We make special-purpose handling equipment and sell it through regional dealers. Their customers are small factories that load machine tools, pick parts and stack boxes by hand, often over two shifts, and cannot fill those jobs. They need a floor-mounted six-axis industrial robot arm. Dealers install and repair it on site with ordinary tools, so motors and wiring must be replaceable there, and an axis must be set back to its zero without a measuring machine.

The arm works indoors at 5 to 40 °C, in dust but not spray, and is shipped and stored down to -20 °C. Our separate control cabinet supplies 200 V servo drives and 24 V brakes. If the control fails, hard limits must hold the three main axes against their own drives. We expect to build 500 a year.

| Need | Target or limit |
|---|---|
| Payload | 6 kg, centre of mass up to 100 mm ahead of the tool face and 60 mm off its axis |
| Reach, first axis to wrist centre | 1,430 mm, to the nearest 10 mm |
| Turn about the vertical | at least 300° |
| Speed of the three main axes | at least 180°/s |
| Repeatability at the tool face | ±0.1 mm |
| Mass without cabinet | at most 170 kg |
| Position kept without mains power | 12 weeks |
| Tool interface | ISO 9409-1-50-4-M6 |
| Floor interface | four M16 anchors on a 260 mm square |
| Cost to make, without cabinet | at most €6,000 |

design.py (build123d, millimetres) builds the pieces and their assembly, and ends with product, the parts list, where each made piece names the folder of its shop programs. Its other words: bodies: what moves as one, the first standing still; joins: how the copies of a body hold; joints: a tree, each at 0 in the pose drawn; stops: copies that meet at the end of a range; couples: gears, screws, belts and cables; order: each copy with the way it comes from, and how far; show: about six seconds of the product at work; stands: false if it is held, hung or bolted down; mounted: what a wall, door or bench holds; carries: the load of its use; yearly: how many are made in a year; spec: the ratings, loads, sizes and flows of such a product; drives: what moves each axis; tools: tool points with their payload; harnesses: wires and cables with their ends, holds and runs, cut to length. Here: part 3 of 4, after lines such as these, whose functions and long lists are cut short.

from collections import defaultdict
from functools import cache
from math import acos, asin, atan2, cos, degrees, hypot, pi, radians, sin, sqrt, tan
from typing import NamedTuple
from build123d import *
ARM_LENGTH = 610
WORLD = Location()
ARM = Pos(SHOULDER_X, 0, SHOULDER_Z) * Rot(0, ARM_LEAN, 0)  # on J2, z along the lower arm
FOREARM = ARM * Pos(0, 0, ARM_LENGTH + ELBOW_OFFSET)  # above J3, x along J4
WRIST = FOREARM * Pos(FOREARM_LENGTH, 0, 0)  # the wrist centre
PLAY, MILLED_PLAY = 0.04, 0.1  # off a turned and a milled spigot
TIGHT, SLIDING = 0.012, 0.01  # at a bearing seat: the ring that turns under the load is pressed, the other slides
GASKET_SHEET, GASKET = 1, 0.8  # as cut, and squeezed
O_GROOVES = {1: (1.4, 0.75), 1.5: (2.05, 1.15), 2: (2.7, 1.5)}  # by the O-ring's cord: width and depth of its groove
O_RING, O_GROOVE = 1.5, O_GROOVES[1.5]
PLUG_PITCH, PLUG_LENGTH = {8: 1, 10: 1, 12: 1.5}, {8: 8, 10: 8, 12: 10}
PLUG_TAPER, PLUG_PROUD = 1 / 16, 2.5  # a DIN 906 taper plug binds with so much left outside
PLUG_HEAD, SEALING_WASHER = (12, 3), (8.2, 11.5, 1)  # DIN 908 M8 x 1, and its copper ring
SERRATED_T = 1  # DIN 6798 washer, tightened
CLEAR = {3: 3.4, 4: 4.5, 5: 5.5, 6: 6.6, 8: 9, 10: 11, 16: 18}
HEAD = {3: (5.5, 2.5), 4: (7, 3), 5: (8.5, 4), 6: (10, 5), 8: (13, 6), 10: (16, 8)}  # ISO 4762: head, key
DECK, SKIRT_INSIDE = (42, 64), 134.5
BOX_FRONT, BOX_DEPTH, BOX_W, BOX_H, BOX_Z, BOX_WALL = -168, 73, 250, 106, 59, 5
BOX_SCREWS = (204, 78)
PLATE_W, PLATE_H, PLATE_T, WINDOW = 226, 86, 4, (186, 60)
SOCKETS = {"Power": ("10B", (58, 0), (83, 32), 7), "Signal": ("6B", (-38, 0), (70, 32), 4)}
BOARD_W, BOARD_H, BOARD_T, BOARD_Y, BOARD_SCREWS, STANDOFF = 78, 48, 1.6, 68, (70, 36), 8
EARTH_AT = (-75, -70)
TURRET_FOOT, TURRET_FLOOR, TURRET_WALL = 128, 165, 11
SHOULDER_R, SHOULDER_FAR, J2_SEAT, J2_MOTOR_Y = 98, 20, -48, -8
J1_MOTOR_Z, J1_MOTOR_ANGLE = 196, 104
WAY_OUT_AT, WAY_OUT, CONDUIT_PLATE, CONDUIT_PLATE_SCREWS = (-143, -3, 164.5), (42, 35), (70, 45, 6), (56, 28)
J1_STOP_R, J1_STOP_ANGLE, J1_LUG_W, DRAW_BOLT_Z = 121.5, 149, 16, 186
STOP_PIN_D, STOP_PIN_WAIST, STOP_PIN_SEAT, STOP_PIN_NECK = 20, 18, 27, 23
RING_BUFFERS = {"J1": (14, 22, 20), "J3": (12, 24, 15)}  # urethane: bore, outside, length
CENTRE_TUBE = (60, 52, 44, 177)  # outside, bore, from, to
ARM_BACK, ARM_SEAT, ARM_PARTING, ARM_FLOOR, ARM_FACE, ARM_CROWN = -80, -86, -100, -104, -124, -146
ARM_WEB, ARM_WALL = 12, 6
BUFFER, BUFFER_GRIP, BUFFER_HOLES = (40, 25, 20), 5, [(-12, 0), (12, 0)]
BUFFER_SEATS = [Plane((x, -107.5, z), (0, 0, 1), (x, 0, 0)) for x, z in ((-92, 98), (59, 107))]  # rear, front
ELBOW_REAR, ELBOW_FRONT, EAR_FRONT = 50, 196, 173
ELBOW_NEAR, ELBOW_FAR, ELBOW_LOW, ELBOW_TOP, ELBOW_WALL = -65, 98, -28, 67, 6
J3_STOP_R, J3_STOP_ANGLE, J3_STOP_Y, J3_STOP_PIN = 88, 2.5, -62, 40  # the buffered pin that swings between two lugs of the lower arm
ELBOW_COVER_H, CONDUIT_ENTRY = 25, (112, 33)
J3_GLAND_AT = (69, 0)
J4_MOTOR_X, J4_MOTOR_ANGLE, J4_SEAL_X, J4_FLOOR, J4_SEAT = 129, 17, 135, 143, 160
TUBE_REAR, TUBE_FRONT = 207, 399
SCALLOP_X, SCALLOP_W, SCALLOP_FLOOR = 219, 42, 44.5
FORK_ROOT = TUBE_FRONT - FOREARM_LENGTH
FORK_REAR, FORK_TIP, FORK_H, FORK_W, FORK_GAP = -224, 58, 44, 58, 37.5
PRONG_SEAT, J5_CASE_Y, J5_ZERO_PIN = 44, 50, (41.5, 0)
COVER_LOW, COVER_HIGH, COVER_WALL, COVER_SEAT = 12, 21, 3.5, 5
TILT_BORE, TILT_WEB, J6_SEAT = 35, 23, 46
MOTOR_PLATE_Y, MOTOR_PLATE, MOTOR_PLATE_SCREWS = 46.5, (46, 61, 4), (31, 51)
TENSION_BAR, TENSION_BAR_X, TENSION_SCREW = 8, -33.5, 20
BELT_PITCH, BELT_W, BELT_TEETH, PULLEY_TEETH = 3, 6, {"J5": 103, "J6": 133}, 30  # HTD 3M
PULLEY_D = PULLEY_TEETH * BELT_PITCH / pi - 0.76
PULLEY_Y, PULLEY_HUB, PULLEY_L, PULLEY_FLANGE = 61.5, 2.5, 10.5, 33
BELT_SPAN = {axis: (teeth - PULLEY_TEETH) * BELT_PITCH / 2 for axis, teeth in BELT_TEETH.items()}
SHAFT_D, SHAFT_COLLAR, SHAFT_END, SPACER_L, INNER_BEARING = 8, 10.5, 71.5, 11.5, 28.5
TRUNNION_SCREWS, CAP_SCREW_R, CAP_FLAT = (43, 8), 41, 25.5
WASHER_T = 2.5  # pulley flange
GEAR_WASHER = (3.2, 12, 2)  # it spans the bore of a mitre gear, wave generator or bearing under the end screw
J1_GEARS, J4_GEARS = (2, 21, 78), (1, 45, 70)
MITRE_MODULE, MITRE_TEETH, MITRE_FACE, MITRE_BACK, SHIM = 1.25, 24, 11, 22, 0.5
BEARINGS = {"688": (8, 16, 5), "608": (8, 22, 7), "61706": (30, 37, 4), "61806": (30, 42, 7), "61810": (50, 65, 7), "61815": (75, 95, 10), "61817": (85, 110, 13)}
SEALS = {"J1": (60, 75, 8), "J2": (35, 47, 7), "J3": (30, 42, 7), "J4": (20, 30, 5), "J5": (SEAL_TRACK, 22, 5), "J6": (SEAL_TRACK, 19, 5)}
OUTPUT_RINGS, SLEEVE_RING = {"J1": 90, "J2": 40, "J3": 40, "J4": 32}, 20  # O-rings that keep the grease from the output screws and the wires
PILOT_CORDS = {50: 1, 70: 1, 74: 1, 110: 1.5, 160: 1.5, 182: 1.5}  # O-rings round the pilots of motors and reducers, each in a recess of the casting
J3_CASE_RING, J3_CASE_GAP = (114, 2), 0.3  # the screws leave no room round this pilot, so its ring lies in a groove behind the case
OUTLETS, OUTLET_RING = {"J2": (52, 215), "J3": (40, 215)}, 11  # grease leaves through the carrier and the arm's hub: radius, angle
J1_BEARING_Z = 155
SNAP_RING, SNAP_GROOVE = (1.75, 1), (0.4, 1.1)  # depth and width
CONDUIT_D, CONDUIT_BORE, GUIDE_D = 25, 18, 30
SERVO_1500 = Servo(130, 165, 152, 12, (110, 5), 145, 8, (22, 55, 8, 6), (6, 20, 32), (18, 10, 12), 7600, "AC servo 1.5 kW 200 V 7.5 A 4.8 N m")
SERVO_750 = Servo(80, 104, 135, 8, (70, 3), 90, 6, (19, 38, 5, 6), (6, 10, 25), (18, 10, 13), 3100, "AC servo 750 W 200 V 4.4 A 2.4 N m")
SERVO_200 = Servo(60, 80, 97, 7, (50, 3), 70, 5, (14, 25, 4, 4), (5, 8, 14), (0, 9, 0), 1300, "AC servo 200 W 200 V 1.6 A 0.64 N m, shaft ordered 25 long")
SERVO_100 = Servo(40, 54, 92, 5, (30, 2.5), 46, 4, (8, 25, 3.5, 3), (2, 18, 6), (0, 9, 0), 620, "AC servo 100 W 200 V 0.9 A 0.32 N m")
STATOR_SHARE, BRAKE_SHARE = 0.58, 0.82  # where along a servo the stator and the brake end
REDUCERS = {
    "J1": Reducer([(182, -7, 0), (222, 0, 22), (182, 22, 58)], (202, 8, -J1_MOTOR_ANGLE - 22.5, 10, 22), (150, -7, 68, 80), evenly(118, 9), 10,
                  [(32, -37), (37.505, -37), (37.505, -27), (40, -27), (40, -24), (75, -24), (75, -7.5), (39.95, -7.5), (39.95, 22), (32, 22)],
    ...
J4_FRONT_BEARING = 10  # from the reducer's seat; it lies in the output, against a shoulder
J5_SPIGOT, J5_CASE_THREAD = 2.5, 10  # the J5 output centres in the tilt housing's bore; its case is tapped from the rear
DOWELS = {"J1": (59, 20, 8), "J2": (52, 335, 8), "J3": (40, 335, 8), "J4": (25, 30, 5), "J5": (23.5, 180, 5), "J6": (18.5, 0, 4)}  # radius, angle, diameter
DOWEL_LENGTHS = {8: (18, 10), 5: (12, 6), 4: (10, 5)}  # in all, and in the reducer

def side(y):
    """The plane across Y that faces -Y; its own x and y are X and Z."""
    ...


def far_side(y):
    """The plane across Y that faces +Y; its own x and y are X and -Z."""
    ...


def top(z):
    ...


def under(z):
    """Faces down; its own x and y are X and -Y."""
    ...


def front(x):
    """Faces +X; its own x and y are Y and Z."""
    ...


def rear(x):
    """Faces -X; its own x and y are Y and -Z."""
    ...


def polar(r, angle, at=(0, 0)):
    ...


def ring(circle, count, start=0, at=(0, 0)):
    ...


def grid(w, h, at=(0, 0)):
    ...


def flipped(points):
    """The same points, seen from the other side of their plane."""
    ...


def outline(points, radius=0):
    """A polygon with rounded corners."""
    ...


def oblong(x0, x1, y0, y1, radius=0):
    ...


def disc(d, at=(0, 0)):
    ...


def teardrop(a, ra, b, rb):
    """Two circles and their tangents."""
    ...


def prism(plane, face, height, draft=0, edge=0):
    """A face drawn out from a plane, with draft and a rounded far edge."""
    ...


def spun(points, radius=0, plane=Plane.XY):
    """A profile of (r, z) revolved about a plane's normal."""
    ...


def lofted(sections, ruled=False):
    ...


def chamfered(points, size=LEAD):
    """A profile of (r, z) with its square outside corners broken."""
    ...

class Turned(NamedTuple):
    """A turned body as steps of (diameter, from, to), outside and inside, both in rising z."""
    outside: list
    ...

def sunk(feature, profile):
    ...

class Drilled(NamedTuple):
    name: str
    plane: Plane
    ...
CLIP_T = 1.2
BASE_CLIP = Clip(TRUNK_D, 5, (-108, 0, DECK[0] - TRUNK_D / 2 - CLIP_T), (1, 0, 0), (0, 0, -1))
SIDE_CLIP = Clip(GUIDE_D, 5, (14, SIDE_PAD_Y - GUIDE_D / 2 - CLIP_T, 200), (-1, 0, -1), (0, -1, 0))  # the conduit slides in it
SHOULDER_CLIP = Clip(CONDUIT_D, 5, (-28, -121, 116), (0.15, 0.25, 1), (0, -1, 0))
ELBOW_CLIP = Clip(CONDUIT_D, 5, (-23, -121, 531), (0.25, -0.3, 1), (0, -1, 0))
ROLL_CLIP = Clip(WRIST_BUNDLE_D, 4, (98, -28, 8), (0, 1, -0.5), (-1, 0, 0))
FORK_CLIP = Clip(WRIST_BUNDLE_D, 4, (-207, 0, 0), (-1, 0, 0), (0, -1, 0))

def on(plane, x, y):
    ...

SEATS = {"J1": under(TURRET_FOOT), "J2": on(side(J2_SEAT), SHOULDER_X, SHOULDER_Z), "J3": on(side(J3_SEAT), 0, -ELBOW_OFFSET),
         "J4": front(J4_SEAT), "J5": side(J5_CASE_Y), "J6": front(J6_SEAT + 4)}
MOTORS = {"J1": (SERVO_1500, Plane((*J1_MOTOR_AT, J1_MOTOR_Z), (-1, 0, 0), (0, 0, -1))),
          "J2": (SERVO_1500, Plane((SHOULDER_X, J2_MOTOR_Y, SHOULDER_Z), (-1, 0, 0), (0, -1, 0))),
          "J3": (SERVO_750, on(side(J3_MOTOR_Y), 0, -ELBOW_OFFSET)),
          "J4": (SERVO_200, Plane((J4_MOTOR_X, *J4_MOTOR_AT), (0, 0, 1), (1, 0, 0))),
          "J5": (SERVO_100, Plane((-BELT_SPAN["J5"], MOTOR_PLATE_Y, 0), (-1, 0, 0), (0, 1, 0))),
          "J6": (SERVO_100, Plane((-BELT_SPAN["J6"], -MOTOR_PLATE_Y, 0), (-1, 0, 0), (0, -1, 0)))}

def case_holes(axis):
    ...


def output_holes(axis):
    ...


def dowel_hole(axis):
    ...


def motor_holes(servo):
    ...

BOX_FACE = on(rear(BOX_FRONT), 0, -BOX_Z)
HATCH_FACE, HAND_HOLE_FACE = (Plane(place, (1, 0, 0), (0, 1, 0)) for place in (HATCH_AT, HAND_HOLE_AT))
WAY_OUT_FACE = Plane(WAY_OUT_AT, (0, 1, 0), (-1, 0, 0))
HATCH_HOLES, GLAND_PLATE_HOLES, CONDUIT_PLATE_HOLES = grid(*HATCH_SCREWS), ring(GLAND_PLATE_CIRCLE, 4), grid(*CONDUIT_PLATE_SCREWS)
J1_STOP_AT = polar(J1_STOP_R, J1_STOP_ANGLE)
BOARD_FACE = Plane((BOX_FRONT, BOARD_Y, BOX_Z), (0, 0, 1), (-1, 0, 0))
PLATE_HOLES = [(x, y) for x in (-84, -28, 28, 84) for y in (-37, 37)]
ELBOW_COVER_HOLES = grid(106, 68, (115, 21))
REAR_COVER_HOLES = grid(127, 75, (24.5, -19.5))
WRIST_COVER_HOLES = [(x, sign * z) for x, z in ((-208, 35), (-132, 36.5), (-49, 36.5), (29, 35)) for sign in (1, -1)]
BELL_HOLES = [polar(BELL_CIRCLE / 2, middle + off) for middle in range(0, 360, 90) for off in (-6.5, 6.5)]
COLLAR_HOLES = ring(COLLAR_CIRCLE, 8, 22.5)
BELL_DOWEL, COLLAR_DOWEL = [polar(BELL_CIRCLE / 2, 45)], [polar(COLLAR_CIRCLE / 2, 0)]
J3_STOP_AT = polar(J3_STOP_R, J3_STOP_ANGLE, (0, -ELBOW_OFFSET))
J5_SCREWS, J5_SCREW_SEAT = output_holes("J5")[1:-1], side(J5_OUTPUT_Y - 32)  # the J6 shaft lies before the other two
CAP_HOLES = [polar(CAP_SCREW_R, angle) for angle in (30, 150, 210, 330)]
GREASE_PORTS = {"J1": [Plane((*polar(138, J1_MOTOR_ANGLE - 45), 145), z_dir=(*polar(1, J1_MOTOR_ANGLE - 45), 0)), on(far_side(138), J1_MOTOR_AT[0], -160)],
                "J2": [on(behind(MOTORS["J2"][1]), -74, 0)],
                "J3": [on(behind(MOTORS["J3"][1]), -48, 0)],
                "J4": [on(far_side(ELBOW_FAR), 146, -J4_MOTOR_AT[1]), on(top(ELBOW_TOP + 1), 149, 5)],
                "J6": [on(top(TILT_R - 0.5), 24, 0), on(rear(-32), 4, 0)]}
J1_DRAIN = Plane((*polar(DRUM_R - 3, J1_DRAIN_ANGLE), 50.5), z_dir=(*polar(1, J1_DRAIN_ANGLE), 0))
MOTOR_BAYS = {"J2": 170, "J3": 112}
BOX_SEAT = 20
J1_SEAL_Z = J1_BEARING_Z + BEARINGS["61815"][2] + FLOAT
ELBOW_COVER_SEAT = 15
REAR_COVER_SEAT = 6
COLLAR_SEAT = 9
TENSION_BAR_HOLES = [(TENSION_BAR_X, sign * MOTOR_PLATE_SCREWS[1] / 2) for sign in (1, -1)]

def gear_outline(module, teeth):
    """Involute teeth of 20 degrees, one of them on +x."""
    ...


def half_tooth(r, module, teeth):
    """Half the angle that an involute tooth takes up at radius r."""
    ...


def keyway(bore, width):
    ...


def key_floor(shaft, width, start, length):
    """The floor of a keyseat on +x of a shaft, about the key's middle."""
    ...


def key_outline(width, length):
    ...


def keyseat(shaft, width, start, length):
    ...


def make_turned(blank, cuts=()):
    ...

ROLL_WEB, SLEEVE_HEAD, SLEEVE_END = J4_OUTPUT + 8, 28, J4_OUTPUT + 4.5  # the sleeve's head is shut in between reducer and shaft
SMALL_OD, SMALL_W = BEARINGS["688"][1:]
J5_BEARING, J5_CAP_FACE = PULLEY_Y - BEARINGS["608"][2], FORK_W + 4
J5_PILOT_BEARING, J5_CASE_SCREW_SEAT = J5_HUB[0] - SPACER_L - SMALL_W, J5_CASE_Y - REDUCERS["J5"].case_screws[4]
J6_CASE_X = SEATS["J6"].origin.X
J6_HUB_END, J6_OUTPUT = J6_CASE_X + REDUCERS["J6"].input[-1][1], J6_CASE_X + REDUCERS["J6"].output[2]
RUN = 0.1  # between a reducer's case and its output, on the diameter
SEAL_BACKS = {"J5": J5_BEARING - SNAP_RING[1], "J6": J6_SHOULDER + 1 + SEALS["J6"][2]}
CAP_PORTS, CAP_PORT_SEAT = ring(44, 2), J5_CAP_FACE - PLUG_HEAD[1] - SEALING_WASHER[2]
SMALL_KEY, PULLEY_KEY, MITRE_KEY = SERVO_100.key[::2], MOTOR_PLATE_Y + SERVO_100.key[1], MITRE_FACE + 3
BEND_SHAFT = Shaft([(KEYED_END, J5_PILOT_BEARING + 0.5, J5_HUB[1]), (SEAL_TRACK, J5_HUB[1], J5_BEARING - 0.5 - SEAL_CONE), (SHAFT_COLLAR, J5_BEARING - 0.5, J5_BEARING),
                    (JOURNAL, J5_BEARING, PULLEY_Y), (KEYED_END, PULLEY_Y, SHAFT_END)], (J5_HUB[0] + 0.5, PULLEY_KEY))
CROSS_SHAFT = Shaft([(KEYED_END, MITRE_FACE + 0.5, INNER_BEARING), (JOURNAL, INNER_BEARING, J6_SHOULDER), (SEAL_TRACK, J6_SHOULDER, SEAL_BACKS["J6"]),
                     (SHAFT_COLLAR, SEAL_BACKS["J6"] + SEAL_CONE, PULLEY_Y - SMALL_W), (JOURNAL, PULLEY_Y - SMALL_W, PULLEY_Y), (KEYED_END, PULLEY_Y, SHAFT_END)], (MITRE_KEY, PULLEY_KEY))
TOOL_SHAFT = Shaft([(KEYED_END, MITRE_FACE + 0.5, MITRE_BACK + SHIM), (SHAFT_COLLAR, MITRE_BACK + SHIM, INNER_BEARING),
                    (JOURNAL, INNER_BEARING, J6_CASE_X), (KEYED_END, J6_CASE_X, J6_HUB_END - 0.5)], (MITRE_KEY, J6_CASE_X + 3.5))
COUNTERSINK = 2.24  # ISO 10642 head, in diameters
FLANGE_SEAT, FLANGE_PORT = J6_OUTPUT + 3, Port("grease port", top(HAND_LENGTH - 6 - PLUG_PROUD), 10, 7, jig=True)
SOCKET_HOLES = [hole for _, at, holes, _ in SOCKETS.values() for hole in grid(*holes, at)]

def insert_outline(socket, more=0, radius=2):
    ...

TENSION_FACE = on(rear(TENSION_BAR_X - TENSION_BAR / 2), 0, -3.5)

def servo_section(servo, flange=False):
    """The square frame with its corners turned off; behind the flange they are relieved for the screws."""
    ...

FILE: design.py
def rotor_profile(servo, gap=0):
    """Journals, magnet stack and brake disc; with a gap, the room that they turn in."""
    journal, stack, length = servo.shaft[0] / 2 + 1.25 + gap / 20, 0.26 * servo.square + gap, servo.length
    steps = [(journal, -0.94 * length - gap, -0.73 * length - gap), (stack, -0.73 * length - gap, -0.68 * length + gap), (journal, -0.68 * length + gap, -0.52 * length - gap),
             (stack, -0.52 * length - gap, -0.14 * length + gap), (journal, -0.14 * length + gap, servo.shaft[2])]
    return [(0, steps[0][1]), *((r, z) for r, *span in steps for z in span), (0, servo.shaft[2])]


def servo_sockets(servo):
    """The mouths of the power and the encoder socket."""
    face = servo.square / 2 + servo.socket[1]
    if servo is SERVO_100:
        return [Plane((6, face - 4.5, z), (0, 0, 1), (1, 0, 0)) for z in (-33, -46)]
    if servo is SERVO_200:
        return [Plane((8, face, z), (0, 0, 1), (0, 1, 0)) for z in (-17, -30)]
    return [Plane((sign * servo.socket[2], face, -share * servo.length), (1, 0, 0), (0, 1, 0)) for sign, share in ((-1, 0.72), (1, 0.91))]


def round_socket(servo, which):
    mouth, d = servo_sockets(servo)[which], servo.socket[0] if which == 0 else 12
    return spun([(0, -servo.square / 3), (d / 2 + 2, -servo.square / 3), (d / 2 + 2, -7), (d / 2, -7), (d / 2, 0), (0, 0)], plane=mouth)


def make_stator(servo):
    with BuildPart() as stator:
        extrude(servo_section(servo, True), servo.flange, dir=(0, 0, -1))
        extrude(servo_section(servo), STATOR_SHARE * servo.length, dir=(0, 0, -1))
        revolve(Turned([(servo.pilot[0] - PLAY, -2, servo.pilot[1])]).section, Axis.Z)
        if servo is SERVO_100:
            add(prism(top(-53), oblong(-8, 6, 10, servo.square / 2 + servo.socket[1], 1), 27))
        if servo is SERVO_200:
            add(prism(top(-38), oblong(1, 15, 20, servo.square / 2 + servo.socket[1], 1), 28))
        add(spun(rotor_profile(servo, 0.5)), mode=Mode.SUBTRACT)
    return stator.part


def make_brake(servo):
    with BuildPart() as brake:
        add(prism(top(-STATOR_SHARE * servo.length), servo_section(servo), (STATOR_SHARE - BRAKE_SHARE) * servo.length))
        if servo.socket[0]:
            add(round_socket(servo, 0))
        add(spun(rotor_profile(servo, 0.5)), mode=Mode.SUBTRACT)
    return brake.part


def make_encoder(servo):
    with BuildPart() as encoder:
        add(prism(top(-BRAKE_SHARE * servo.length), disc(servo.square - 2), (BRAKE_SHARE - 1) * servo.length, edge=servo.square / 25))
        if servo.socket[0]:
            add(round_socket(servo, 1))
        add(spun(rotor_profile(servo, 0.5)), mode=Mode.SUBTRACT)
    return encoder.part


def make_rotor(servo):
    d, length, _, thread = servo.shaft
    with BuildPart() as rotor:
        add(spun(rotor_profile(servo)))
        revolve(Turned([(d - 0.02, 0, length)], [], 0.3).section, Axis.Z)
        add([keyseat(d, *servo.key), prism(top(length), disc(thread), -3 * thread)], mode=Mode.SUBTRACT)
    return rotor.part

def make_reducer_case(axis):
    reducer = REDUCERS[axis]
    screw, seat = reducer.case_screws[3:]
    low, high = reducer.steps[0][1], reducer.steps[-1][2]
    with BuildPart() as case:
        revolve(Turned([(d - PLAY, *span) for d, *span in reducer.steps], [(reducer.output[0] - PLAY + RUN, low, high)]).section, Axis.Z)
        d, deep = (screw, J5_CASE_THREAD) if axis == "J5" else (CLEAR[screw], high - low)
        add([prism(top(low), disc(d, at), deep) for at in case_holes(axis)], mode=Mode.SUBTRACT)
        if axis in ("J2", "J6"):
            add([prism(top(seat), disc(HEAD[screw][0] + 0.6, at), high - seat) for at in case_holes(axis)], mode=Mode.SUBTRACT)
    return case.part


def output_thread(axis):
    reducer = REDUCERS[axis]
    return min(2.6 * reducer.screw, reducer.output[2] - reducer.output[1] - 1)


def make_reducer_output(axis):
    reducer = REDUCERS[axis]
    d, low, high, bore = reducer.output
    steps = [(d - PLAY, low, high), *([(TILT_BORE - PLAY, high, high + J5_SPIGOT)] if axis == "J5" else [])]
    bores = [(bore, low, steps[-1][2])]
    if axis in OUTLETS:
        neck, shoulder = reducer.input[3]
        bores = [(bore, low, shoulder + 1), (2 * neck + RUN, shoulder + 1, high)]
    if axis == "J4":
        _, seat, width = BEARINGS["61706"]
        shoulder = J4_FRONT_BEARING + width
        bores = [(seat + SLIDING, low, shoulder), (seat - 2, shoulder, shoulder + 0.5), (bore, shoulder + 0.5, high)]
    pin = DOWELS[axis][2]
    with BuildPart() as output:
        revolve(Turned(steps, bores).section, Axis.Z)
        add([prism(top(high), disc(reducer.screw, at), -output_thread(axis)) for at in output_holes(axis)], mode=Mode.SUBTRACT)
        add(prism(top(high), disc(pin, *dowel_hole(axis)), -DOWEL_LENGTHS[pin][1]), mode=Mode.SUBTRACT)
        if axis in OUTLETS:  # it opens into the room of the spur gears
            add(prism(top(high), disc(7, polar(*OUTLETS[axis])), -12), mode=Mode.SUBTRACT)
    return output.part


def make_reducer_input(axis):
    with BuildPart() as member:
        add(spun(chamfered(REDUCERS[axis].input, 0.3)))
        if axis == "J1":
            _, start, end = J1_PINION.outside[-1]
            add(prism(top(TURRET_FOOT - J1_MOTOR_Z + start), gear_outline(*J1_GEARS[::2]) - disc(100), end - start))
        elif axis == "J4":
            add([prism(top(-8), disc(3, at), 10) for at in J4_WHEEL_HOLES], mode=Mode.SUBTRACT)
        else:
            servo, blind = MOTORS[axis][0], REDUCERS[axis].input[-1][1]
            add(Pos(0, 0, blind - 100) * keyway(servo.shaft[0], servo.key[0]), mode=Mode.SUBTRACT)
    return member.part


def pinion_blank(servo, gears, hub, face):
    bore, length, shoulder, _ = servo.shaft
    end = length + (1 if servo is SERVO_1500 else 0.5)
    return Turned([(hub, shoulder, end - face), (gears[0] * (gears[1] + 2), end - face, end)], [(bore, shoulder, end)], 0.3)


J1_PINION, J4_PINION = pinion_blank(SERVO_1500, J1_GEARS, 35, 12), pinion_blank(SERVO_200, J4_GEARS, 30, 12)
J4_WHEEL = Turned([(J4_GEARS[0] * (J4_GEARS[2] + 2), -16, -8)], [(33, -16, -8)], 0.3)
J4_WHEEL_HOLES = ring(46, 4, 45)


def make_gear(blank, module, teeth, removed):
    start, end = blank.outside[0][1], blank.outside[-1][2]
    with BuildPart() as gear:
        revolve(blank.section, Axis.Z)
        add(prism(top(start - 1), gear_outline(module, teeth), end - start + 2), mode=Mode.INTERSECT)
        add(removed, mode=Mode.SUBTRACT)
    return gear.part


def make_j1_pinion():
    return make_gear(J1_PINION, *J1_GEARS[:2], keyway(SERVO_1500.shaft[0], SERVO_1500.key[0]))


def make_j4_pinion():
    return make_gear(J4_PINION, *J4_GEARS[:2], keyway(SERVO_200.shaft[0], SERVO_200.key[0]))


def make_j4_wheel():
    holes, head = Drilled("screw holes", under(J4_WHEEL.outside[0][1]), CLEAR[3], 9, J4_WHEEL_HOLES), 3 * COUNTERSINK / 2
    return make_gear(J4_WHEEL, *J4_GEARS[::2], holes.solids() + sunk(holes, [(0, -head), (head + 1, 1), (0, 1)]))


def make_mitre_gear():
    """A stock straight mitre gear; the apex of its pitch cone is the origin."""
    module, pitch = MITRE_MODULE, MITRE_MODULE * MITRE_TEETH / 2
    slant, virtual = sqrt(0.5), MITRE_TEETH * sqrt(2)

    def point(height, scale=1):
        return scale * (pitch + slant * height * module), scale * (pitch - slant * height * module)

    def gap(scale):
        flanks = []
        for sign in (1, -1):
            flanks.append([])
            for height in (-1.2, 0, 1.15):
                radius = module * (virtual / 2 + height)
                along, across = polar(radius, sign * (180 / virtual - half_tooth(radius, module, virtual)))
                r, z = point(along / module - virtual / 2, scale)
                flanks[-1].append(Vector(r, scale * across, z).rotate(Axis.Z, 180 / MITRE_TEETH))
        edges = [Edge.make_three_point_arc(*flank) for flank in flanks] + [Edge.make_line(flanks[0][k], flanks[1][k]) for k in (0, 2)]
        return Face(Wire(edges))

    toe = MITRE_FACE / point(-1.6)[1]
    blank = [(SHAFT_D / 2, MITRE_FACE), point(-1.6, toe), point(1, toe), point(1), point(-2.5), (9, point(-2.5)[1]), (9, MITRE_BACK), (SHAFT_D / 2, MITRE_BACK)]
    with BuildPart() as gear:
        add(spun(blank))
        tooth_gap = lofted([gap(0.6), gap(1.06)])
        with PolarLocations(0, MITRE_TEETH):
            add(tooth_gap, mode=Mode.SUBTRACT)
        add(keyway(SHAFT_D, SMALL_KEY[0]), mode=Mode.SUBTRACT)
    return gear.part


def make_belt(axis):
    """Teeth are drawn on the free spans only."""
    span, r = BELT_SPAN[axis], PULLEY_D / 2
    with BuildPart() as belt:
        with BuildSketch():
            add(teardrop((0, 0), r + 1.2, (-span, 0), r + 1.2))
            add(teardrop((0, 0), r, (-span, 0), r), mode=Mode.SUBTRACT)
            with Locations(*((-x, y) for x in range(9, int(span) - 7, BELT_PITCH) for y in (0.25 - r, r - 0.25))):
                Circle(0.9)
        extrude(amount=BELT_W)
    return belt.part


def make_ring(bore, outside, width, lead=0.3):
    return make_turned(Turned([(outside, 0, width)], [(bore, 0, width)], lead))


def make_bearing_ring(name, inner):
    """The balls, which guide the floating outer ring, are a bead on the inner ring."""
    bore, outside, width = BEARINGS[name]
    race, play = bore + 0.32 * (outside - bore), 0 if inner else 0.03
    low, high = 0.35 * width - play, 0.65 * width + play
    track = [(d + 2 * play, *span) for d, *span in ((race, 0, low), (race + 0.4 * (outside - bore), low, high), (race, high, width))]
    return make_turned(Turned(track, [(bore, 0, width)], 0.3) if inner else Turned([(outside, 0, width)], track, 0.3))


def make_snap_ring(size):
    outside = BEARINGS[size][1] + 2 * SNAP_GROOVE[0]
    with BuildPart() as snap_ring:
        with BuildSketch():
            Circle(outside / 2)
            Circle(outside / 2 - SNAP_RING[0], mode=Mode.SUBTRACT)
            add(oblong(0, outside, -2, 2), mode=Mode.SUBTRACT)
        extrude(amount=SNAP_RING[1])
    return snap_ring.part


def make_lip_seal(axis):
    """Its back is z = 0; the open side looks along z, toward the grease."""
    r, outer, w = SEALS[axis][0] / 2, SEALS[axis][1] / 2 + 0.1, SEALS[axis][2]  # with the press allowance of DIN 3760
    return spun([(r + 0.6, 0), (outer - 0.5, 0), (outer, 0.5), (outer, w), (outer - 1.2, w), (outer - 1.2, 1.4), (r + 1.8, 1.4), (r + 1.8, w - 0.5), (r + 0.7, w - 0.5), (r - 0.1, w - 2)])


def make_o_ring(bore, cord=O_RING):
    with BuildPart() as o_ring:
        Torus((bore + cord) / 2, cord / 2)
    return o_ring.part


def hexagon(across):
    return outline(ring(across / cos(radians(30)), 6))


def shank(d, length):
    tip = min(0.12 * d, 0.6)
    return [(0, -length), (d / 2 - tip, -length), (d / 2, tip - length)]


def make_socket_screw(profile, key, depth):
    with BuildPart() as screw:
        add(spun(profile))
        add(prism(top(profile[-1][1]), hexagon(key), -depth), mode=Mode.SUBTRACT)
    return screw.part


def make_screw(d, length):
    r, key = HEAD[d][0] / 2, HEAD[d][1]
    return make_socket_screw([*shank(d, length), (d / 2, 0), (r, 0), (r, 0.9 * d), (0.9 * r, d), (0, d)], key, 0.55 * d)


def make_countersunk_screw(d, length):
    r = COUNTERSINK * d / 2
    return make_socket_screw([*shank(d, length), (d / 2, d / 2 - r), (r, 0), (0, 0)], {3: 2, 4: 2.5, 6: 4}[d], 0.4 * d)


def make_grease_plug(d=8):
    """A taper plug; it has its nominal diameter at z = 0, the mouth of its port."""
    inside = PLUG_LENGTH[d] - PLUG_PROUD
    return make_socket_screw([*shank(d - PLUG_TAPER * inside, inside), ((d + PLUG_TAPER * PLUG_PROUD) / 2, PLUG_PROUD), (0, PLUG_PROUD)], d / 2, 4)


def make_headed_plug():
    across, height = PLUG_HEAD
    return make_socket_screw([*shank(8, 8), (4, 0), (across / 2, 0), (across / 2, height), (0, height)], 4, 3.5)


def make_hexagon_part(across, height, profile=(), bore=0, bore_from=-100):
    """A hexagon on z = 0, with what is turned on it and its bore: bolts, nuts, standoffs and glands."""
    with BuildPart() as part:
        add(prism(top(0), hexagon(across), height))
        if profile:
            add(spun(profile))
        if bore:
            add(prism(top(bore_from), disc(bore), 200), mode=Mode.SUBTRACT)
    return part.part


# thread, spanner, height, and the bore of the insert that grips the wires
GLANDS = {"Turret gland": (40, 46, 26, 9.5), "Elbow gland": (25, 29, 22, 5), "Conduit gland": (32, 36, 12, CONDUIT_BORE), "Rear conduit gland": (32, 36, 4, 10.5)}
KNEE_R, KNEE_D, KNEE_SOCKET = 15, 29, 8.5  # the rear gland is an elbow that leads the conduit round the turret: radius, outside, depth of the conduit's socket


def make_gland(name):
    thread, across, height, bore = GLANDS[name]
    r = across / 2 - 0.5
    with BuildPart() as gland:
        add(make_hexagon_part(across, 4, [*shank(thread, 9), (thread / 2, 1), (r, 1), (r, height - 3), (r - 1.5, height), (0, height)], bore))
        if bore == CONDUIT_BORE:
            add(prism(top(1), disc(CONDUIT_D), height), mode=Mode.SUBTRACT)
    return gland.part


def make_angled_gland(name):
    """Its socket holds the conduit, and an insert in its thread grips and seals the wires."""
    thread, across, height, bore = GLANDS[name]
    with BuildPart() as gland:
        add(make_hexagon_part(across, height, [*shank(thread, 9), (thread / 2, 1), (0, 1)], bore))
        add(prism(top(-3), disc(CONDUIT_D - 3), height + 3), mode=Mode.SUBTRACT)
        revolve(top(height) * (disc(KNEE_D) - disc(CONDUIT_D - 3)), Axis((KNEE_R, 0, height), (0, 1, 0)), 90)
        add(prism(on(front(KNEE_R), 0, height + KNEE_R), disc(KNEE_D + 2) - disc(CONDUIT_D), KNEE_SOCKET))
    return gland.part


def make_clip(clip):
    r, width, ear = clip.d / 2 + CLIP_T, 3 * clip.screw, clip.d / 2 + CLIP_T + clip.screw + 1
    with BuildPart() as part:
        with BuildSketch():
            Circle(r)
            add(oblong(0, ear + clip.screw + 0.5, -r, 2 * CLIP_T - r))
            Circle(clip.d / 2, mode=Mode.SUBTRACT)
        extrude(amount=width / 2, both=True)
        add(prism(side(0), disc(CLEAR[clip.screw], (ear, 0)), 2 * r), mode=Mode.SUBTRACT)
    return part.part


def make_buffer():
    length, width, height = BUFFER
    with BuildPart() as buffer:
        add(prism(top(0), oblong(-length / 2, length / 2, -width / 2, width / 2, 3), height, edge=2))
        with Locations(top(height)), Locations(*BUFFER_HOLES):
            CounterBoreHole(CLEAR[5] / 2, HEAD[5][0] / 2 + 0.25, height - BUFFER_GRIP)
    return buffer.part


def make_ring_buffer(axis):
    bore, outside, length = RING_BUFFERS[axis]
    return make_ring(bore - 0.4, outside, length, 1)  # it is stretched over its pin


def make_dowel(d, length):
    return make_turned(Turned([(d + TIGHT, 0, length)]))  # m6


def make_key(width, length):
    return prism(top(0), key_outline(width, length), width)


def make_socket_housing(socket):
    """A bulkhead housing with the two pins for its hood's one lever, which swings over the upper long side, away from the next socket."""
    length, width = SOCKETS[socket][2]
    with BuildPart() as housing:
        with BuildSketch():
            RectangleRounded(length + 10, width + 11, 4)
            with Locations(*grid(length, width)):
                Circle(CLEAR[4] / 2, mode=Mode.SUBTRACT)
        extrude(amount=4)
        add(prism(top(0), insert_outline(socket, 4, 5), 28))
        add(prism(front(-length / 2), disc(6, (0, 14)), length))
        add(prism(top(0), insert_outline(socket), 28), mode=Mode.SUBTRACT)
    return housing.part


INSERT_BACK, INSERT_FRONT, CONTACT_DEPTH, CONTACT_PIN = 8, 26, 10, (1.6, 8)
CONTACTS = {"Power": "male", "Signal": "female"}  # the power cable from the cabinet is the live side, so it has the touch-proof contacts


def make_socket_insert(socket):
    contacts = GridLocations(7, 4.8, SOCKETS[socket][3], 6).locations
    with BuildPart() as insert:
        add(prism(top(-INSERT_BACK), insert_outline(socket), INSERT_BACK + INSERT_FRONT))
        if CONTACTS[socket] == "male":
            add(prism(top(INSERT_FRONT), insert_outline(socket, -1.5, 1), -CONTACT_DEPTH), mode=Mode.SUBTRACT)
            with BuildSketch(top(INSERT_FRONT - CONTACT_DEPTH)), Locations(*contacts):
                Circle(CONTACT_PIN[0] / 2)
            extrude(amount=CONTACT_PIN[1])
        else:
            with Locations(top(INSERT_FRONT)), Locations(*contacts):
                Hole(1.2, CONTACT_DEPTH)
    return insert.part


# ================================================================ the copies, in the order in which they are put together
# Screws, plugs and glands go in with threadlocker, and the wrist's pilots with liquid gasket; these and the grease aren't drawn
PLACES, JOINS, STANDARD = defaultdict(list), [], {}
BODIES = defaultdict(list, base=[])
ORANGE = "#ee5f30 paint"


def at(frame, plane, z=0, turn=0):
    return frame * plane.location * Pos(0, 0, z) * Rot(0, 0, turn)


def way(place, sign=1):
    return [round(sign * v, 6) for v in place.z_axis.direction]


def copies(piece, body, *places, bought=None):
    """Places copies of a piece on a body, and gives their names."""
    names = [f"{piece}-{len(PLACES[piece]) + k + 1}" for k in range(len(places))]
    PLACES[piece] += places
    BODIES[body] += names
    if bought:
        STANDARD[piece] = {"bought": bought}
    return names


def put(names, place=WORLD, travel=60, sign=1):
    """A step of assembly: the copies come in along the z axis of the place."""
    return {"put": names, "from": way(place, sign), "travel": travel}


def fit(piece, body, place, travel=60, sign=1, pressed=None, bought=None):
    names = copies(piece, body, place, bought=bought)
    if pressed:
        JOINS.append([names[0], pressed, "press"])
    return put(names, place, travel, sign)


def group(name, steps, place, travel, sign=1):
    return [{"group": name, "steps": [{"put": steps[0]["put"]}, *steps[1:]]}, put([f"@{name}"], place, travel, sign)]


def screws(d, length, body, seat, holes=((0, 0),), kind="Screw", travel=60):
    standard = "ISO10642" if kind == "Countersunk screw" else "ISO4762"
    names = copies(f"{kind} M{d}x{length}", body, *(seat * Pos(*hole) for hole in holes), bought=f"{standard} M{d}x{length}")
    if kind == "Painted screw":
        STANDARD[f"{kind} M{d}x{length}"]["finish"] = ORANGE
    return put(names, seat, travel)


def flange_screws(seat, holes):
    """The screws of a forearm flange come in from the side."""
    names = screws(6, 20, "forearm", seat, holes, "Painted screw")["put"]
    return [{"put": [name], "path": [way(seat, 24), list((seat * Pos(*hole)).position - seat.position)]} for name, hole in zip(names, holes)]


def bearing(name, place, housing, shaft):
    """Housing and shaft: the body of each ring, and the copy that it is pressed to, unless it slides there."""
    bought = f"sealed ball bearing {name}-2RS" + " C3" * (BEARINGS[name][0] <= 30)
    rings = [copies(f"Bearing {name} {which} ring", body, place, bought=bought)[0] for which, (body, _) in (("outer", housing), ("inner", shaft))]
    JOINS.extend([one, seat, "press"] for one, (_, seat) in zip(rings, (housing, shaft)) if seat)
    return put(rings, place, sign=-1)


def o_ring(bore, body, seat, cord=O_RING):
    return fit(f"O-ring {bore}", body, seat * Pos(0, 0, O_GROOVES[cord][1] / 2), 80, -1, bought=f"ORING {bore}x{cord}")


def pilot_ring(pilot, body, flange):
    """It is slipped over the pilot, up to the flange."""
    return {**o_ring(pilot, body, flange, PILOT_CORDS[pilot]), "from": way(flange)}


def locked_screws(d, length, body, seat, holes=((0, 0),), **more):
    """Screws on serrated washers, which lock them and bite through paint for the earth."""
    washers = copies(f"Serrated washer M{d}", body, *(seat * Pos(*hole) for hole in holes))
    return [put(washers, seat, more.get("travel", 60)), screws(d, length, body, seat * Pos(0, 0, SERRATED_T), holes, **more)]


def key(body, place, d, width, start, length):
    return fit(f"Key {width}x{length}", body, at(place, key_floor(d, width, start, length)), 12, bought=f"parallel key DIN 6885 A {width}x{width}x{length}")


def dowel(d, length, body, place, hole, into):
    return fit(f"Dowel {d}x{length}", body, place * Pos(*hole[0]), 40, pressed=into, bought=f"ISO2338 {d}x{length}")


def clip(which, body, frame):
    seat = at(frame, which.seat, 2 * CLIP_T)
    CLIPS[which] = copies(f"P-clip {which.d}", body, at(frame, which.plane))[0]
    return [put([CLIPS[which]], seat, 80), screws(which.screw, 10, body, seat, kind="Painted screw" if which.d >= CONDUIT_D else "Screw", travel=50)]


CLIPS, SERVO_PARTS = {}, {}
SERVO_NAMES = {SERVO_1500: "1.5 kW", SERVO_750: "750 W", SERVO_200: "200 W", SERVO_100: "100 W"}
FRAMES = {"J1": WORLD, "J2": WORLD, "J3": FOREARM, "J4": FOREARM, "J5": WRIST, "J6": WRIST}
SEAT = {axis: at(FRAMES[axis], plane) for axis, plane in SEATS.items()}
MOTOR = {axis: at(FRAMES[axis], plane) for axis, (_, plane) in MOTORS.items()}
OUTPUT = {**SEAT, "J2": at(ARM, side(J2_SEAT))}
# pinions turn a gap, and wheels a tooth, toward each other
ROTOR = {**MOTOR, "J1": MOTOR["J1"] * Rot(0, 0, 180 / J1_GEARS[1] - J1_MOTOR_ANGLE), "J4": MOTOR["J4"] * Rot(0, 0, J4_MOTOR_ANGLE + 90 + 180 / J4_GEARS[1])}
FAR, NEAR, ALONG = at(WRIST, far_side(0)), at(WRIST, side(0)), at(WRIST, front(0))
TOOL_INPUT = ALONG * Rot(0, 0, 180 / MITRE_TEETH)
INPUT = {**SEAT, "J1": SEAT["J1"] * Rot(0, 0, -J1_MOTOR_ANGLE), "J2": SEAT["J2"] * Rot(0, 0, 180), "J4": SEAT["J4"] * Rot(0, 0, J4_MOTOR_ANGLE),
         "J6": TOOL_INPUT * Pos(0, 0, J6_CASE_X)}
ROLL = at(FOREARM, front(0))
OVER = Rot(180, 0, 0)


def up(place, z):
    return place * Pos(0, 0, z)


def servo(axis, body):
    """The motor as bought, and the key in its shaft."""
    spec = MOTORS[axis][0]
    size = SERVO_NAMES[spec]
    fixed = [copies(f"Motor {size} {part}", body, MOTOR[axis])[0] for part in ("stator", "brake", "encoder")]
    rotor = copies(f"Motor {size} rotor", f"{axis} rotor", ROTOR[axis])
    SERVO_PARTS[axis] = dict(zip(("stator", "brake", "encoder", "rotor"), fixed + rotor))
    return [put(fixed + rotor), key(f"{axis} rotor", ROTOR[axis], spec.shaft[0], *spec.key)]


def pinion(axis, blank, washer, length):
    body, place, thread = f"{axis} rotor", ROTOR[axis], MOTORS[axis][0].shaft[3]
    end = up(place, blank.outside[-1][2])
    return [fit(f"{axis} pinion", body, place), fit(f"End washer {washer[0]}", body, end), screws(thread, length, body, up(end, washer[1]), kind="Countersunk screw")]


def input_gear(axis, length):
    """The input gear of a cycloidal reducer is drawn onto the motor's shoulder by a bolt, and goes in with the motor."""
    body, end = f"{axis} rotor", max(z for _, z in REDUCERS[axis].input)
    return [fit(f"{axis} reducer input", body, INPUT[axis]), screws(MOTORS[axis][0].shaft[3], length, body, up(INPUT[axis], end))]


def flange_motor(axis, body, gear):
    spec = MOTORS[axis][0]
    steps = [*servo(axis, body), pilot_ring(spec.pilot[0], body, MOTOR[axis]), *gear]
    length = {8: 22, 6: 16, 5: 14}[spec.screw]
    return [*group(f"{axis} motor", steps, MOTOR[axis], 200, -1), screws(spec.screw, length, body, up(MOTOR[axis] * OVER, spec.flange), motor_holes(spec), travel=180)]


def reducer(axis, case, output, member):
    return put(copies(f"{axis} reducer case", case, SEAT[axis]) + copies(f"{axis} reducer output", output, OUTPUT[axis])
               + (copies(f"{axis} reducer input", member, INPUT[axis]) if member else []), SEAT[axis], 80)


def flange_reducer(axis, case, output, member, length, more=(), kind="Screw"):
    spec, seat = REDUCERS[axis], SEAT[axis]
    pilot, back, _ = spec.steps[0]
    in_casting = [o_ring(J3_CASE_RING[0], case, up(seat, back) * OVER, J3_CASE_RING[1])] if axis == "J3" else []
    steps = [reducer(axis, case, output, member), *([] if in_casting else [pilot_ring(pilot, case, seat * OVER)]), *more]
    return [*in_casting, *group(f"{axis} reducer", steps, seat, 160), screws(spec.case_screws[3], length, case, up(seat, spec.case_screws[4]), case_holes(axis), kind)]


def carrier_dowel(axis, body):
    length, held = DOWEL_LENGTHS[DOWELS[axis][2]]
    return dowel(DOWELS[axis][2], length, body, up(OUTPUT[axis], REDUCERS[axis].output[2] - held), dowel_hole(axis), f"{axis} reducer output-1")


def wrist_reducer(axis, case, output):
    """The dowel is pressed into the output on the bench, before the wave generator goes in behind it."""
    return [reducer(axis, case, output, None), carrier_dowel(axis, output), fit(f"{axis} reducer input", f"{axis} input", INPUT[axis], 40, -1)]


def output_ring(axis, body):
    return o_ring(OUTPUT_RINGS[axis], body, up(OUTPUT[axis], REDUCERS[axis].output[2]))


def input_seal(axis, body, housing):
    return fit(f"{axis} lip seal", body, up(SEAT[axis], REDUCERS[axis].steps[0][1] - 2 - SEALS[axis][2]), 120, pressed=housing)


def plug(body, place, piece="Grease plug"):
    return fit(piece, body, place)


def headed_plug(body, place):
    return [fit("Sealing washer", body, place), fit("Headed plug", body, up(place, SEALING_WASHER[2]))]


def grease_plugs(axis, body):
    """A port in a machined face takes a headed plug on a copper ring, one in a cast face a taper plug."""
    places = [at(FRAMES[axis], port) for port in GREASE_PORTS[axis]]
    return headed_plug(body, *places) if axis in MOTOR_BAYS else [plug(body, place) for place in places]


def hub_seals(axis):
    """The O-rings in a hub of the lower arm, and the plug of its grease outlet."""
    outlet = OUTPUT[axis] * Pos(*polar(*OUTLETS[axis]), REDUCERS[axis].output[2])
    return [output_ring(axis, "lower arm"), o_ring(OUTLET_RING, "lower arm", outlet), plug("lower arm", up(outlet, ARM_SEAT - ARM_FLOOR), "Painted plug")]


def arm_buffer(seat):
    return [fit("Buffer", "lower arm", at(ARM, seat)), screws(5, 14, "lower arm", at(ARM, seat, BUFFER_GRIP), BUFFER_HOLES)]


def elbow_stop():
    height, seat = RING_BUFFERS["J3"][2], at(FOREARM, side(J3_STOP_Y))
    pin = fit("J3 stop pin", "elbow", seat * Pos(*J3_STOP_AT, height - J3_STOP_PIN), 40, pressed="Elbow housing-1")
    return [pin, fit("J3 buffer", "elbow", seat * Pos(*J3_STOP_AT), pressed=pin["put"][0])]


def covered(gasket, cover, body, face, seat, d, length, holes):
    lid = up(face, GASKET)
    return [fit(gasket, body, up(face, (GASKET - GASKET_SHEET) / 2)), fit(cover, body, lid),
            *locked_screws(d, length, body, up(lid, seat), holes[:1]), screws(d, length, body, up(lid, seat), holes[1:])]


def end_screw(body, face):
    return [fit("Gear washer", body, face, 30), screws(3, 8, body, up(face, GEAR_WASHER[2]))]


def snap_ring(size, housing, body, first):
    step = fit(f"Snap ring {BEARINGS[size][1]}", body, up(first, -SNAP_RING[1]), 30, -1)
    JOINS.append([step["put"][0], housing, "snap"])
    return step


def tube_liner(end):
    step = fit("Tube liner", "base", at(WORLD, end), pressed="Centre tube-1")
    JOINS.append([step["put"][0], "Centre tube-1", "snap"])
    return step


def wrist_seal(axis, housing, body, cheek):
    return fit(f"{axis} lip seal", body, up(cheek, SEAL_BACKS[axis]) * OVER, pressed=housing)


def shaft_keys(spec, body, place):
    return [key(body, place, SHAFT_D, SMALL_KEY[0], start, SMALL_KEY[1]) for start in spec.keys]


def mitre_gear(spec, body, place):
    return [fit("Shim", body, up(place, MITRE_BACK), 30, -1), *shaft_keys(spec, body, place),
            fit("Mitre gear", body, place, 30, -1), *end_screw(body, up(place, MITRE_FACE) * OVER)]


def bend_cartridge(body="J5 input"):
    """The 608 in the cap locates the shaft."""
    return [fit("Bearing cap", "forearm", FAR),
            bearing("608", up(FAR, J5_BEARING), ("forearm", None), (body, "Bend shaft-1")),
            snap_ring("608", "Bearing cap-1", "forearm", up(FAR, J5_BEARING)),
            wrist_seal("J5", "Bearing cap-1", "forearm", FAR),
            fit("Bend shaft", body, FAR, 80, -1),
            *shaft_keys(BEND_SHAFT, body, FAR)]


def tool_cartridge(body="J6 input"):
    """Only the inner rings are spaced; each outer ring slides, and is stopped one way."""
    seats = ("hand", None), (body, "Tool shaft-1")
    return [fit("Bearing carrier", "hand", ALONG),
            bearing("688", up(ALONG, INNER_BEARING + SMALL_W + SPACER_L), *seats),
            fit("Shaft spacer", body, up(ALONG, INNER_BEARING + SMALL_W), sign=-1),
            bearing("688", up(ALONG, INNER_BEARING), *seats),
            snap_ring("688", "Bearing carrier-1", "hand", up(ALONG, INNER_BEARING)),
            fit("Tool shaft", body, TOOL_INPUT, 80, -1),
            *mitre_gear(TOOL_SHAFT, body, TOOL_INPUT)]


def cross_cartridge(body="J6 cross shaft"):
    """The 608 behind the mitre gear locates the shaft; the 688 beside the pulley floats."""
    seats = ("hand", None), (body, "Cross shaft-1")
    return [fit("Trunnion", "hand", NEAR),
            wrist_seal("J6", "Trunnion-1", "hand", NEAR),
            *group("cross shaft", [fit("Cross shaft", body, NEAR), bearing("608", up(NEAR, INNER_BEARING), *seats)], NEAR, 80, -1),
            snap_ring("608", "Trunnion-1", "hand", up(NEAR, INNER_BEARING)),
            bearing("688", up(NEAR, PULLEY_Y) * OVER, *seats),
            fit("Gear spacer", body, NEAR, 30, -1),
            *mitre_gear(CROSS_SHAFT, body, NEAR)]


def j4_input(body="J4 input"):
    """The wave generator and its wheel run between two bearings, in the elbow housing and in the reducer's output; each takes the thrust one way."""
    shaft = body, "J4 reducer input-1"
    return group(body, [fit("J4 reducer input", body, INPUT["J4"]),
                        fit("J4 wheel", body, INPUT["J4"], 30, -1),
                        screws(3, 16, body, up(INPUT["J4"], J4_WHEEL.outside[0][1]) * OVER, J4_WHEEL_HOLES, "Countersunk screw"),
                        bearing("61806", up(ROLL, J4_FLOOR - BEARINGS["61806"][2]), ("elbow", None), shaft),
                        bearing("61706", up(SEAT["J4"], J4_FRONT_BEARING + BEARINGS["61706"][2]) * OVER, ("forearm", None), shaft)], SEAT["J4"], 60, -1)


def gland_plate(name, face, thickness, length, holes, *fittings):
    """A plate on the turret. It is slipped over the plugs, takes its split gland, and is screwed down on its gasket."""
    plate, seat = at(WORLD, face, GASKET), at(WORLD, face, GASKET + thickness)
    return [fit(f"{name} gasket", "turret", at(WORLD, face, (GASKET - GASKET_SHEET) / 2)),
            *group(f"{name.lower()} plate", [fit(f"{name} plate", "turret", plate), *fittings], plate, 60),
            *locked_screws(4, length, "turret", seat, holes[:1]), screws(4, length, "turret", seat, holes[1:])]


def belt_drive(axis, cheek, driven):
    """Motor, plate, pulleys, belt and tension screw in one cheek of the fork."""
    rotor, motor, plate = f"{axis} rotor", MOTOR[axis], MOTOR_PLATE[2]
    steps = servo(axis, "forearm")
    steps.insert(1, fit("Shaft spacer", rotor, up(motor, SERVO_100.shaft[2])))
    steps += [fit("Motor plate", "forearm", motor), *locked_screws(4, 10, "forearm", up(motor * OVER, SERVO_100.flange), flipped(motor_holes(SERVO_100)), travel=110)]
    lug = at(motor, TENSION_FACE)
    head = up(lug, TENSION_SCREW + MOTOR_PLATE[0] / 2 + TENSION_FACE.origin.X)
    screw = [fit("Tension screw", "forearm", head, bought=f"ISO4017 M3x{TENSION_SCREW}"), fit("Locknut", "forearm", lug, 30, -1, bought="ISO4032 M3")]
    washers = copies("Washer M3", "forearm", *(motor * Pos(*slot, plate) for slot in grid(*MOTOR_PLATE_SCREWS)), bought="ISO7089 M3")
    steps = [*group(f"{axis} motor", steps, motor, 130), put(washers, motor), screws(3, 10, "forearm", up(motor, plate + 0.5), grid(*MOTOR_PLATE_SCREWS)),
             *group(f"{axis} adjuster", [fit("Tension bar", "forearm", motor), *group(f"{axis} tension screw", screw, lug, 15)], motor, 40),
             screws(3, 14, "forearm", up(motor, TENSION_BAR), TENSION_BAR_HOLES)]
    wheels = [(rotor, up(motor, PULLEY_Y - MOTOR_PLATE_Y)), (driven, up(cheek, PULLEY_Y))]
    steps += [fit("Pulley", body, place) for body, place in wheels] + [fit(f"{axis} belt", "forearm", up(cheek, PULLEY_Y + PULLEY_HUB + 1.5))]
    for body, place in wheels:
        steps += [fit("Pulley flange", body, up(place, PULLEY_L)), screws(3, 10, body, up(place, PULLEY_L + WASHER_T), kind="Countersunk screw")]
    return steps


J1_WASHER, J4_WASHER = (28, 4.5), (18, 3)
BOX = at(WORLD, BOX_FACE, GASKET)
PANEL = up(BOX, BOX_DEPTH + GASKET + PLATE_T)
BOARD = at(WORLD, BOARD_FACE)
EARTH = at(WORLD, on(rear(BOX_FRONT), *EARTH_AT))
ELBOW_COVER = at(FOREARM, side(ELBOW_NEAR))
J1_STOP = Pos(*J1_STOP_AT) * SEAT["J1"]

GLAND_PLACES = {"Turret gland": at(WORLD, HAND_HOLE_FACE, GASKET + PLATE_T),
                "Rear conduit gland": at(WORLD, WAY_OUT_FACE, GASKET + CONDUIT_PLATE[2], 180),
                "Elbow gland": at(FOREARM, on(under(ELBOW_LOW - 2), *J3_GLAND_AT), turn=30),
                "Conduit gland": ELBOW_COVER * Pos(*CONDUIT_ENTRY, GASKET + ELBOW_COVER_H)}

ORDER = [
    # base and J1
    {"put": copies("Base", "base", WORLD)},
    fit("Centre tube", "base", WORLD, 120, pressed="Base-1"),
    output_ring("J1", "base"),
    *(tube_liner(end) for end in (under(CENTRE_TUBE[2]), top(CENTRE_TUBE[3]))),
    plug("base", at(WORLD, J1_DRAIN), "Grease plug M12"),
    *group("turret", [
        fit("Turret", "turret", WORLD),
        fit("J1 lip seal", "turret", at(WORLD, under(J1_SEAL_Z + SEALS["J1"][2])), 80, pressed="Turret-1"),
        fit("Stop pin", "turret", J1_STOP),
        screws(8, 45, "turret", Pos(*J1_STOP_AT, DRAW_BOLT_Z)),
        *flange_reducer("J1", "turret", "base", "J1 centre gear", 35, [
            bearing("61815", at(WORLD, under(J1_BEARING_Z + BEARINGS["61815"][2])), ("turret", None), ("J1 centre gear", "J1 reducer input-1"))]),
        carrier_dowel("J1", "base"),
        fit("J1 buffer", "turret", up(J1_STOP, STOP_PIN_NECK), pressed="Stop pin-1"),
    ], WORLD, 160),
    screws(10, 35, "base", at(WORLD, under(DECK[0] + 4)), output_holes("J1")),
    fit("Hatch cover", "base", at(WORLD, HATCH_FACE)),
    screws(4, 10, "base", at(WORLD, HATCH_FACE, PLATE_T), HATCH_HOLES),
    *flange_motor("J1", "turret", pinion("J1", J1_PINION, J1_WASHER, 20)),
    *grease_plugs("J1", "turret"),
    # J2 and the lower arm
    input_seal("J2", "turret", "Turret-1"),
    *grease_plugs("J2", "turret"),
    *flange_reducer("J2", "turret", "lower arm", None, 35),
    *flange_motor("J2", "turret", input_gear("J2", 30)),
    carrier_dowel("J2", "lower arm"),
    *group("arm", [fit("Lower arm", "lower arm", ARM), *hub_seals("J2"), *hub_seals("J3"), *(step for seat in BUFFER_SEATS for step in arm_buffer(seat))], SEAT["J2"], 120),
    screws(8, 30, "lower arm", at(ARM, side(ARM_SEAT - ARM_WEB)), output_holes("J2"), "Painted screw"),
    # the elbow, with J3 and J4
    *group("elbow", [
        fit("Elbow housing", "elbow", FOREARM),
        input_seal("J3", "elbow", "Elbow housing-1"),
        *grease_plugs("J3", "elbow"),
        *flange_reducer("J3", "elbow", "lower arm", None, 30, kind="Painted screw"),
        *flange_motor("J3", "elbow", input_gear("J3", 35)),
        carrier_dowel("J3", "lower arm"),
        *elbow_stop(),
        fit("J4 lip seal", "elbow", up(ROLL, J4_SEAL_X - SEALS["J4"][2]), 110, pressed="Elbow housing-1"),
        # dowel and sleeve are pressed in on the bench, with an anvil behind the output; the input then slides over the sleeve
        *flange_reducer("J4", "elbow", "forearm", None, 16, [
            carrier_dowel("J4", "forearm"),
            fit("Wire sleeve", "forearm", ROLL, 80, pressed="J4 reducer output-1"),
            *j4_input()]),
        *group("roll shaft", [
            fit("Roll shaft", "forearm", ROLL),
            dowel(5, 12, "forearm", up(ROLL, TUBE_REAR - 6), BELL_DOWEL, "Roll shaft-1"),
            bearing("61817", up(ROLL, ELBOW_FRONT - BEARINGS["61817"][2]), ("elbow", None), ("forearm", "Roll shaft-1")),
            o_ring(SLEEVE_RING, "forearm", up(ROLL, SLEEVE_END)),
            output_ring("J4", "forearm")], ROLL, 100),
        screws(5, 16, "forearm", up(ROLL, ROLL_WEB), output_holes("J4")),
        *flange_motor("J4", "elbow", pinion("J4", J4_PINION, J4_WASHER, 12)),
        *grease_plugs("J4", "elbow"),
    ], SEAT["J3"], 160, -1),
    screws(6, 25, "lower arm", at(ARM, on(side(ARM_SEAT - ARM_WEB), 0, ARM_LENGTH)), output_holes("J3"), "Painted screw"),
    # forearm tube and wrist
    put(copies("Forearm tube", "forearm", FOREARM), ROLL),
    *flange_screws(up(ROLL, SCALLOP_X), BELL_HOLES),
    *group("wrist", [
        fit("Wrist fork", "forearm", WRIST),
        dowel(5, 12, "forearm", at(WRIST, rear(FORK_ROOT + 6)), flipped(COLLAR_DOWEL), "Wrist fork-1"),
        *group("tilt housing", [fit("Tilt housing", "hand", WRIST), *grease_plugs("J6", "hand")], ALONG, 120),
        *group("J5 drive", [
            *wrist_reducer("J5", "forearm", "hand"),
            *group("J5 input", bend_cartridge(), FAR, 60),
            screws(3, 16, "forearm", up(FAR, J5_CASE_SCREW_SEAT), case_holes("J5")),
            fit("Shaft spacer", "J5 input", up(FAR, J5_PILOT_BEARING + SMALL_W), sign=-1),
            bearing("688", up(FAR, J5_PILOT_BEARING), ("hand", None), ("J5 input", None)),
            *end_screw("J5 input", up(FAR, J5_PILOT_BEARING) * OVER),
            *(step for port in CAP_PORTS for step in headed_plug("forearm", FAR * Pos(*port, CAP_PORT_SEAT)))], FAR, 60),
        screws(4, 14, "forearm", up(FAR, J5_CAP_FACE), CAP_HOLES),
        screws(5, 40, "hand", at(WRIST, J5_SCREW_SEAT), J5_SCREWS, travel=110),
        *group("J6 input", tool_cartridge(), ALONG, 90),
        *group("J6 reducer", wrist_reducer("J6", "hand", "flange"), SEAT["J6"], 80),
        screws(3, 25, "hand", up(SEAT["J6"], REDUCERS["J6"].case_screws[4]), case_holes("J6")),
        *end_screw("J6 input", up(TOOL_INPUT, J6_HUB_END)),
        fit("Tool flange", "flange", ALONG),
        screws(4, 10, "flange", up(ALONG, FLANGE_SEAT), output_holes("J6")),
        plug("flange", at(ALONG, FLANGE_PORT.plane), "Grease plug M10"),
        *group("trunnion", [
            *cross_cartridge(),
            bearing("61810", up(NEAR, PRONG_SEAT), ("forearm", None), ("hand", "Trunnion-1"))], NEAR, 80),
        screws(3, 30, "hand", up(NEAR, FORK_W), ring(*TRUNNION_SCREWS)),
        plug("forearm", NEAR * Pos(*J5_ZERO_PIN, FORK_W)),
        *belt_drive("J6", NEAR, "J6 cross shaft"),
        *belt_drive("J5", FAR, "J5 input"),
    ], ALONG, 60),
    *flange_screws(at(FOREARM, rear(TUBE_FRONT - COLLAR_SEAT)), COLLAR_HOLES),
    # battery board and connector box
    put(copies("Standoff", "base", *(BOARD * Pos(*hole) for hole in grid(*BOARD_SCREWS))), BOARD),
    fit("Battery board", "base", up(BOARD, STANDOFF)),
    screws(3, 6, "base", up(BOARD, STANDOFF + BOARD_T), grid(*BOARD_SCREWS)),
    fit("Box gasket", "base", up(BOX, -(GASKET + GASKET_SHEET) / 2)),
    fit("Connector box", "base", BOX),
    screws(6, 30, "base", up(BOX, BOX_SEAT), grid(*BOX_SCREWS), travel=100),
    # the tested harnesses are laid in with their plugs on; the clips and the split glands are closed round them
    *locked_screws(5, 8, "base", EARTH, kind="Earth screw"),
    *clip(BASE_CLIP, "base", WORLD),
    *gland_plate("Gland", HAND_HOLE_FACE, PLATE_T, 12, GLAND_PLATE_HOLES,
                 fit("Turret gland", "turret", GLAND_PLACES["Turret gland"], 20), fit("Gland locknut", "turret", at(WORLD, HAND_HOLE_FACE, GASKET) * OVER, 20)),
    *gland_plate("Conduit", WAY_OUT_FACE, CONDUIT_PLATE[2], 14, CONDUIT_PLATE_HOLES, fit("Rear conduit gland", "turret", GLAND_PLACES["Rear conduit gland"], 20)),
    *clip(SIDE_CLIP, "turret", WORLD),
    *clip(SHOULDER_CLIP, "lower arm", ARM),
    *clip(ELBOW_CLIP, "lower arm", ARM),
    fit("Elbow gland", "elbow", GLAND_PLACES["Elbow gland"], 20),
    *clip(ROLL_CLIP, "elbow", FOREARM),
    *clip(FORK_CLIP, "forearm", WRIST),
    # covers; the elbow cover hangs on the harness until now
    *covered("Elbow gasket", "Elbow cover", "elbow", ELBOW_COVER, ELBOW_COVER_SEAT, 5, 25, ELBOW_COVER_HOLES),
    fit("Conduit gland", "elbow", GLAND_PLACES["Conduit gland"]),
    *covered("Plate gasket", "Connector plate", "base", up(BOX, BOX_DEPTH), PLATE_T, 4, 12, PLATE_HOLES),
    *(put([copies(f"{name} socket {part}", "base", PANEL * Pos(*place))[0] for part in ("housing", "insert")], PANEL) for name, (_, place, *_) in SOCKETS.items()),
    screws(4, 8, "base", up(PANEL, 4), SOCKET_HOLES),
    *covered("Rear gasket", "Rear cover", "elbow", at(FOREARM, rear(ELBOW_REAR)), REAR_COVER_SEAT, 5, 16, REAR_COVER_HOLES),
    *(step for cheek in (NEAR, FAR) for step in covered("Wrist gasket", "Wrist cover", "forearm", up(cheek, FORK_W), COVER_SEAT, 4, 14, WRIST_COVER_HOLES)),
]


# Fuses, drives, contactors, the 24 V supply and the stop button are in the cabinet; a stop takes power off the drives and brakes, and the brakes close.
# Power socket: U, V, W and earth of each motor from its own 200 V drive (7.5, 7.5, 4.4, 1.6, 0.9, 0.9 A), 24 V to each brake from its relay
#   (0.8 A at most), and the frame's earth.
# Signal socket: 5 V, 0.1 A and a serial pair from each drive to its encoder, in a screened cable.
# Battery board: 3.6 V, 60 uA to each encoder while the cabinet is off, through a diode and a resistor that protect the cell.
# The wrist's harness and the J3 lead plug into the arm's behind the elbow's rear cover, so only flat plugs, 22 across at most, pass the conduit's
#   glands and the elbow's M25 hole; the angled plugs of J1 and J2 go out through the turret's hand hole. The conduit is the divisible kind.
# Through J1 and J4 the wires lie loose and greased, so that each twists by itself over its whole free length.
PHASE_WIRES = {SERVO_1500: (18, 7.5, 0.8), SERVO_750: (20, 4.4, 0.4), SERVO_200: (24, 1.6, 0.3), SERVO_100: (24, 0.9, 0.3)}  # AWG, amps, brake amps
PLUGS = {SERVO_1500: ("M17 6", "M12 8"), SERVO_750: ("M17 6", "M12 8"), SERVO_200: ("Micro-Fit 2x3", "JST GH 6"), SERVO_100: ("Micro-Fit 2x3", "JST GH 6")}
PLUG_EXITS = {"J1": [(-1, 0, 1), (-1, 0, 0)], "J2": [(0, 0, -1), (0, 0, -1)], "J3": [(1, 0, 0.5), (1, 0, 0.5)]}
ENCODER_CORES = (("5V", "red", 0.1), ("0V", "black", 0.1), ("SD+", "blue", 0.02), ("SD-", "violet", 0.02))
CONDUIT = f"conduit {CONDUIT_BORE}"
ARM_AXES, BRANCHES = ("J1", "J2", "J4"), {"Wrist": ("J5", "J6"), "Elbow": ("J3",)}
# The last two contacts of each signal plug take the screens' drain wires, which aren't listed
INLINE_PLUGS = {"Wrist": {"power": ("Micro-Fit 2x6", (66, -24, 51)), "signal": ("Micro-Fit 2x7", (66, -24, 38))},
                "Elbow": {"power": ("Mini-Fit 2x3", (62, -24, 20)), "signal": ("Micro-Fit 2x4", (79, -24, 20))}}
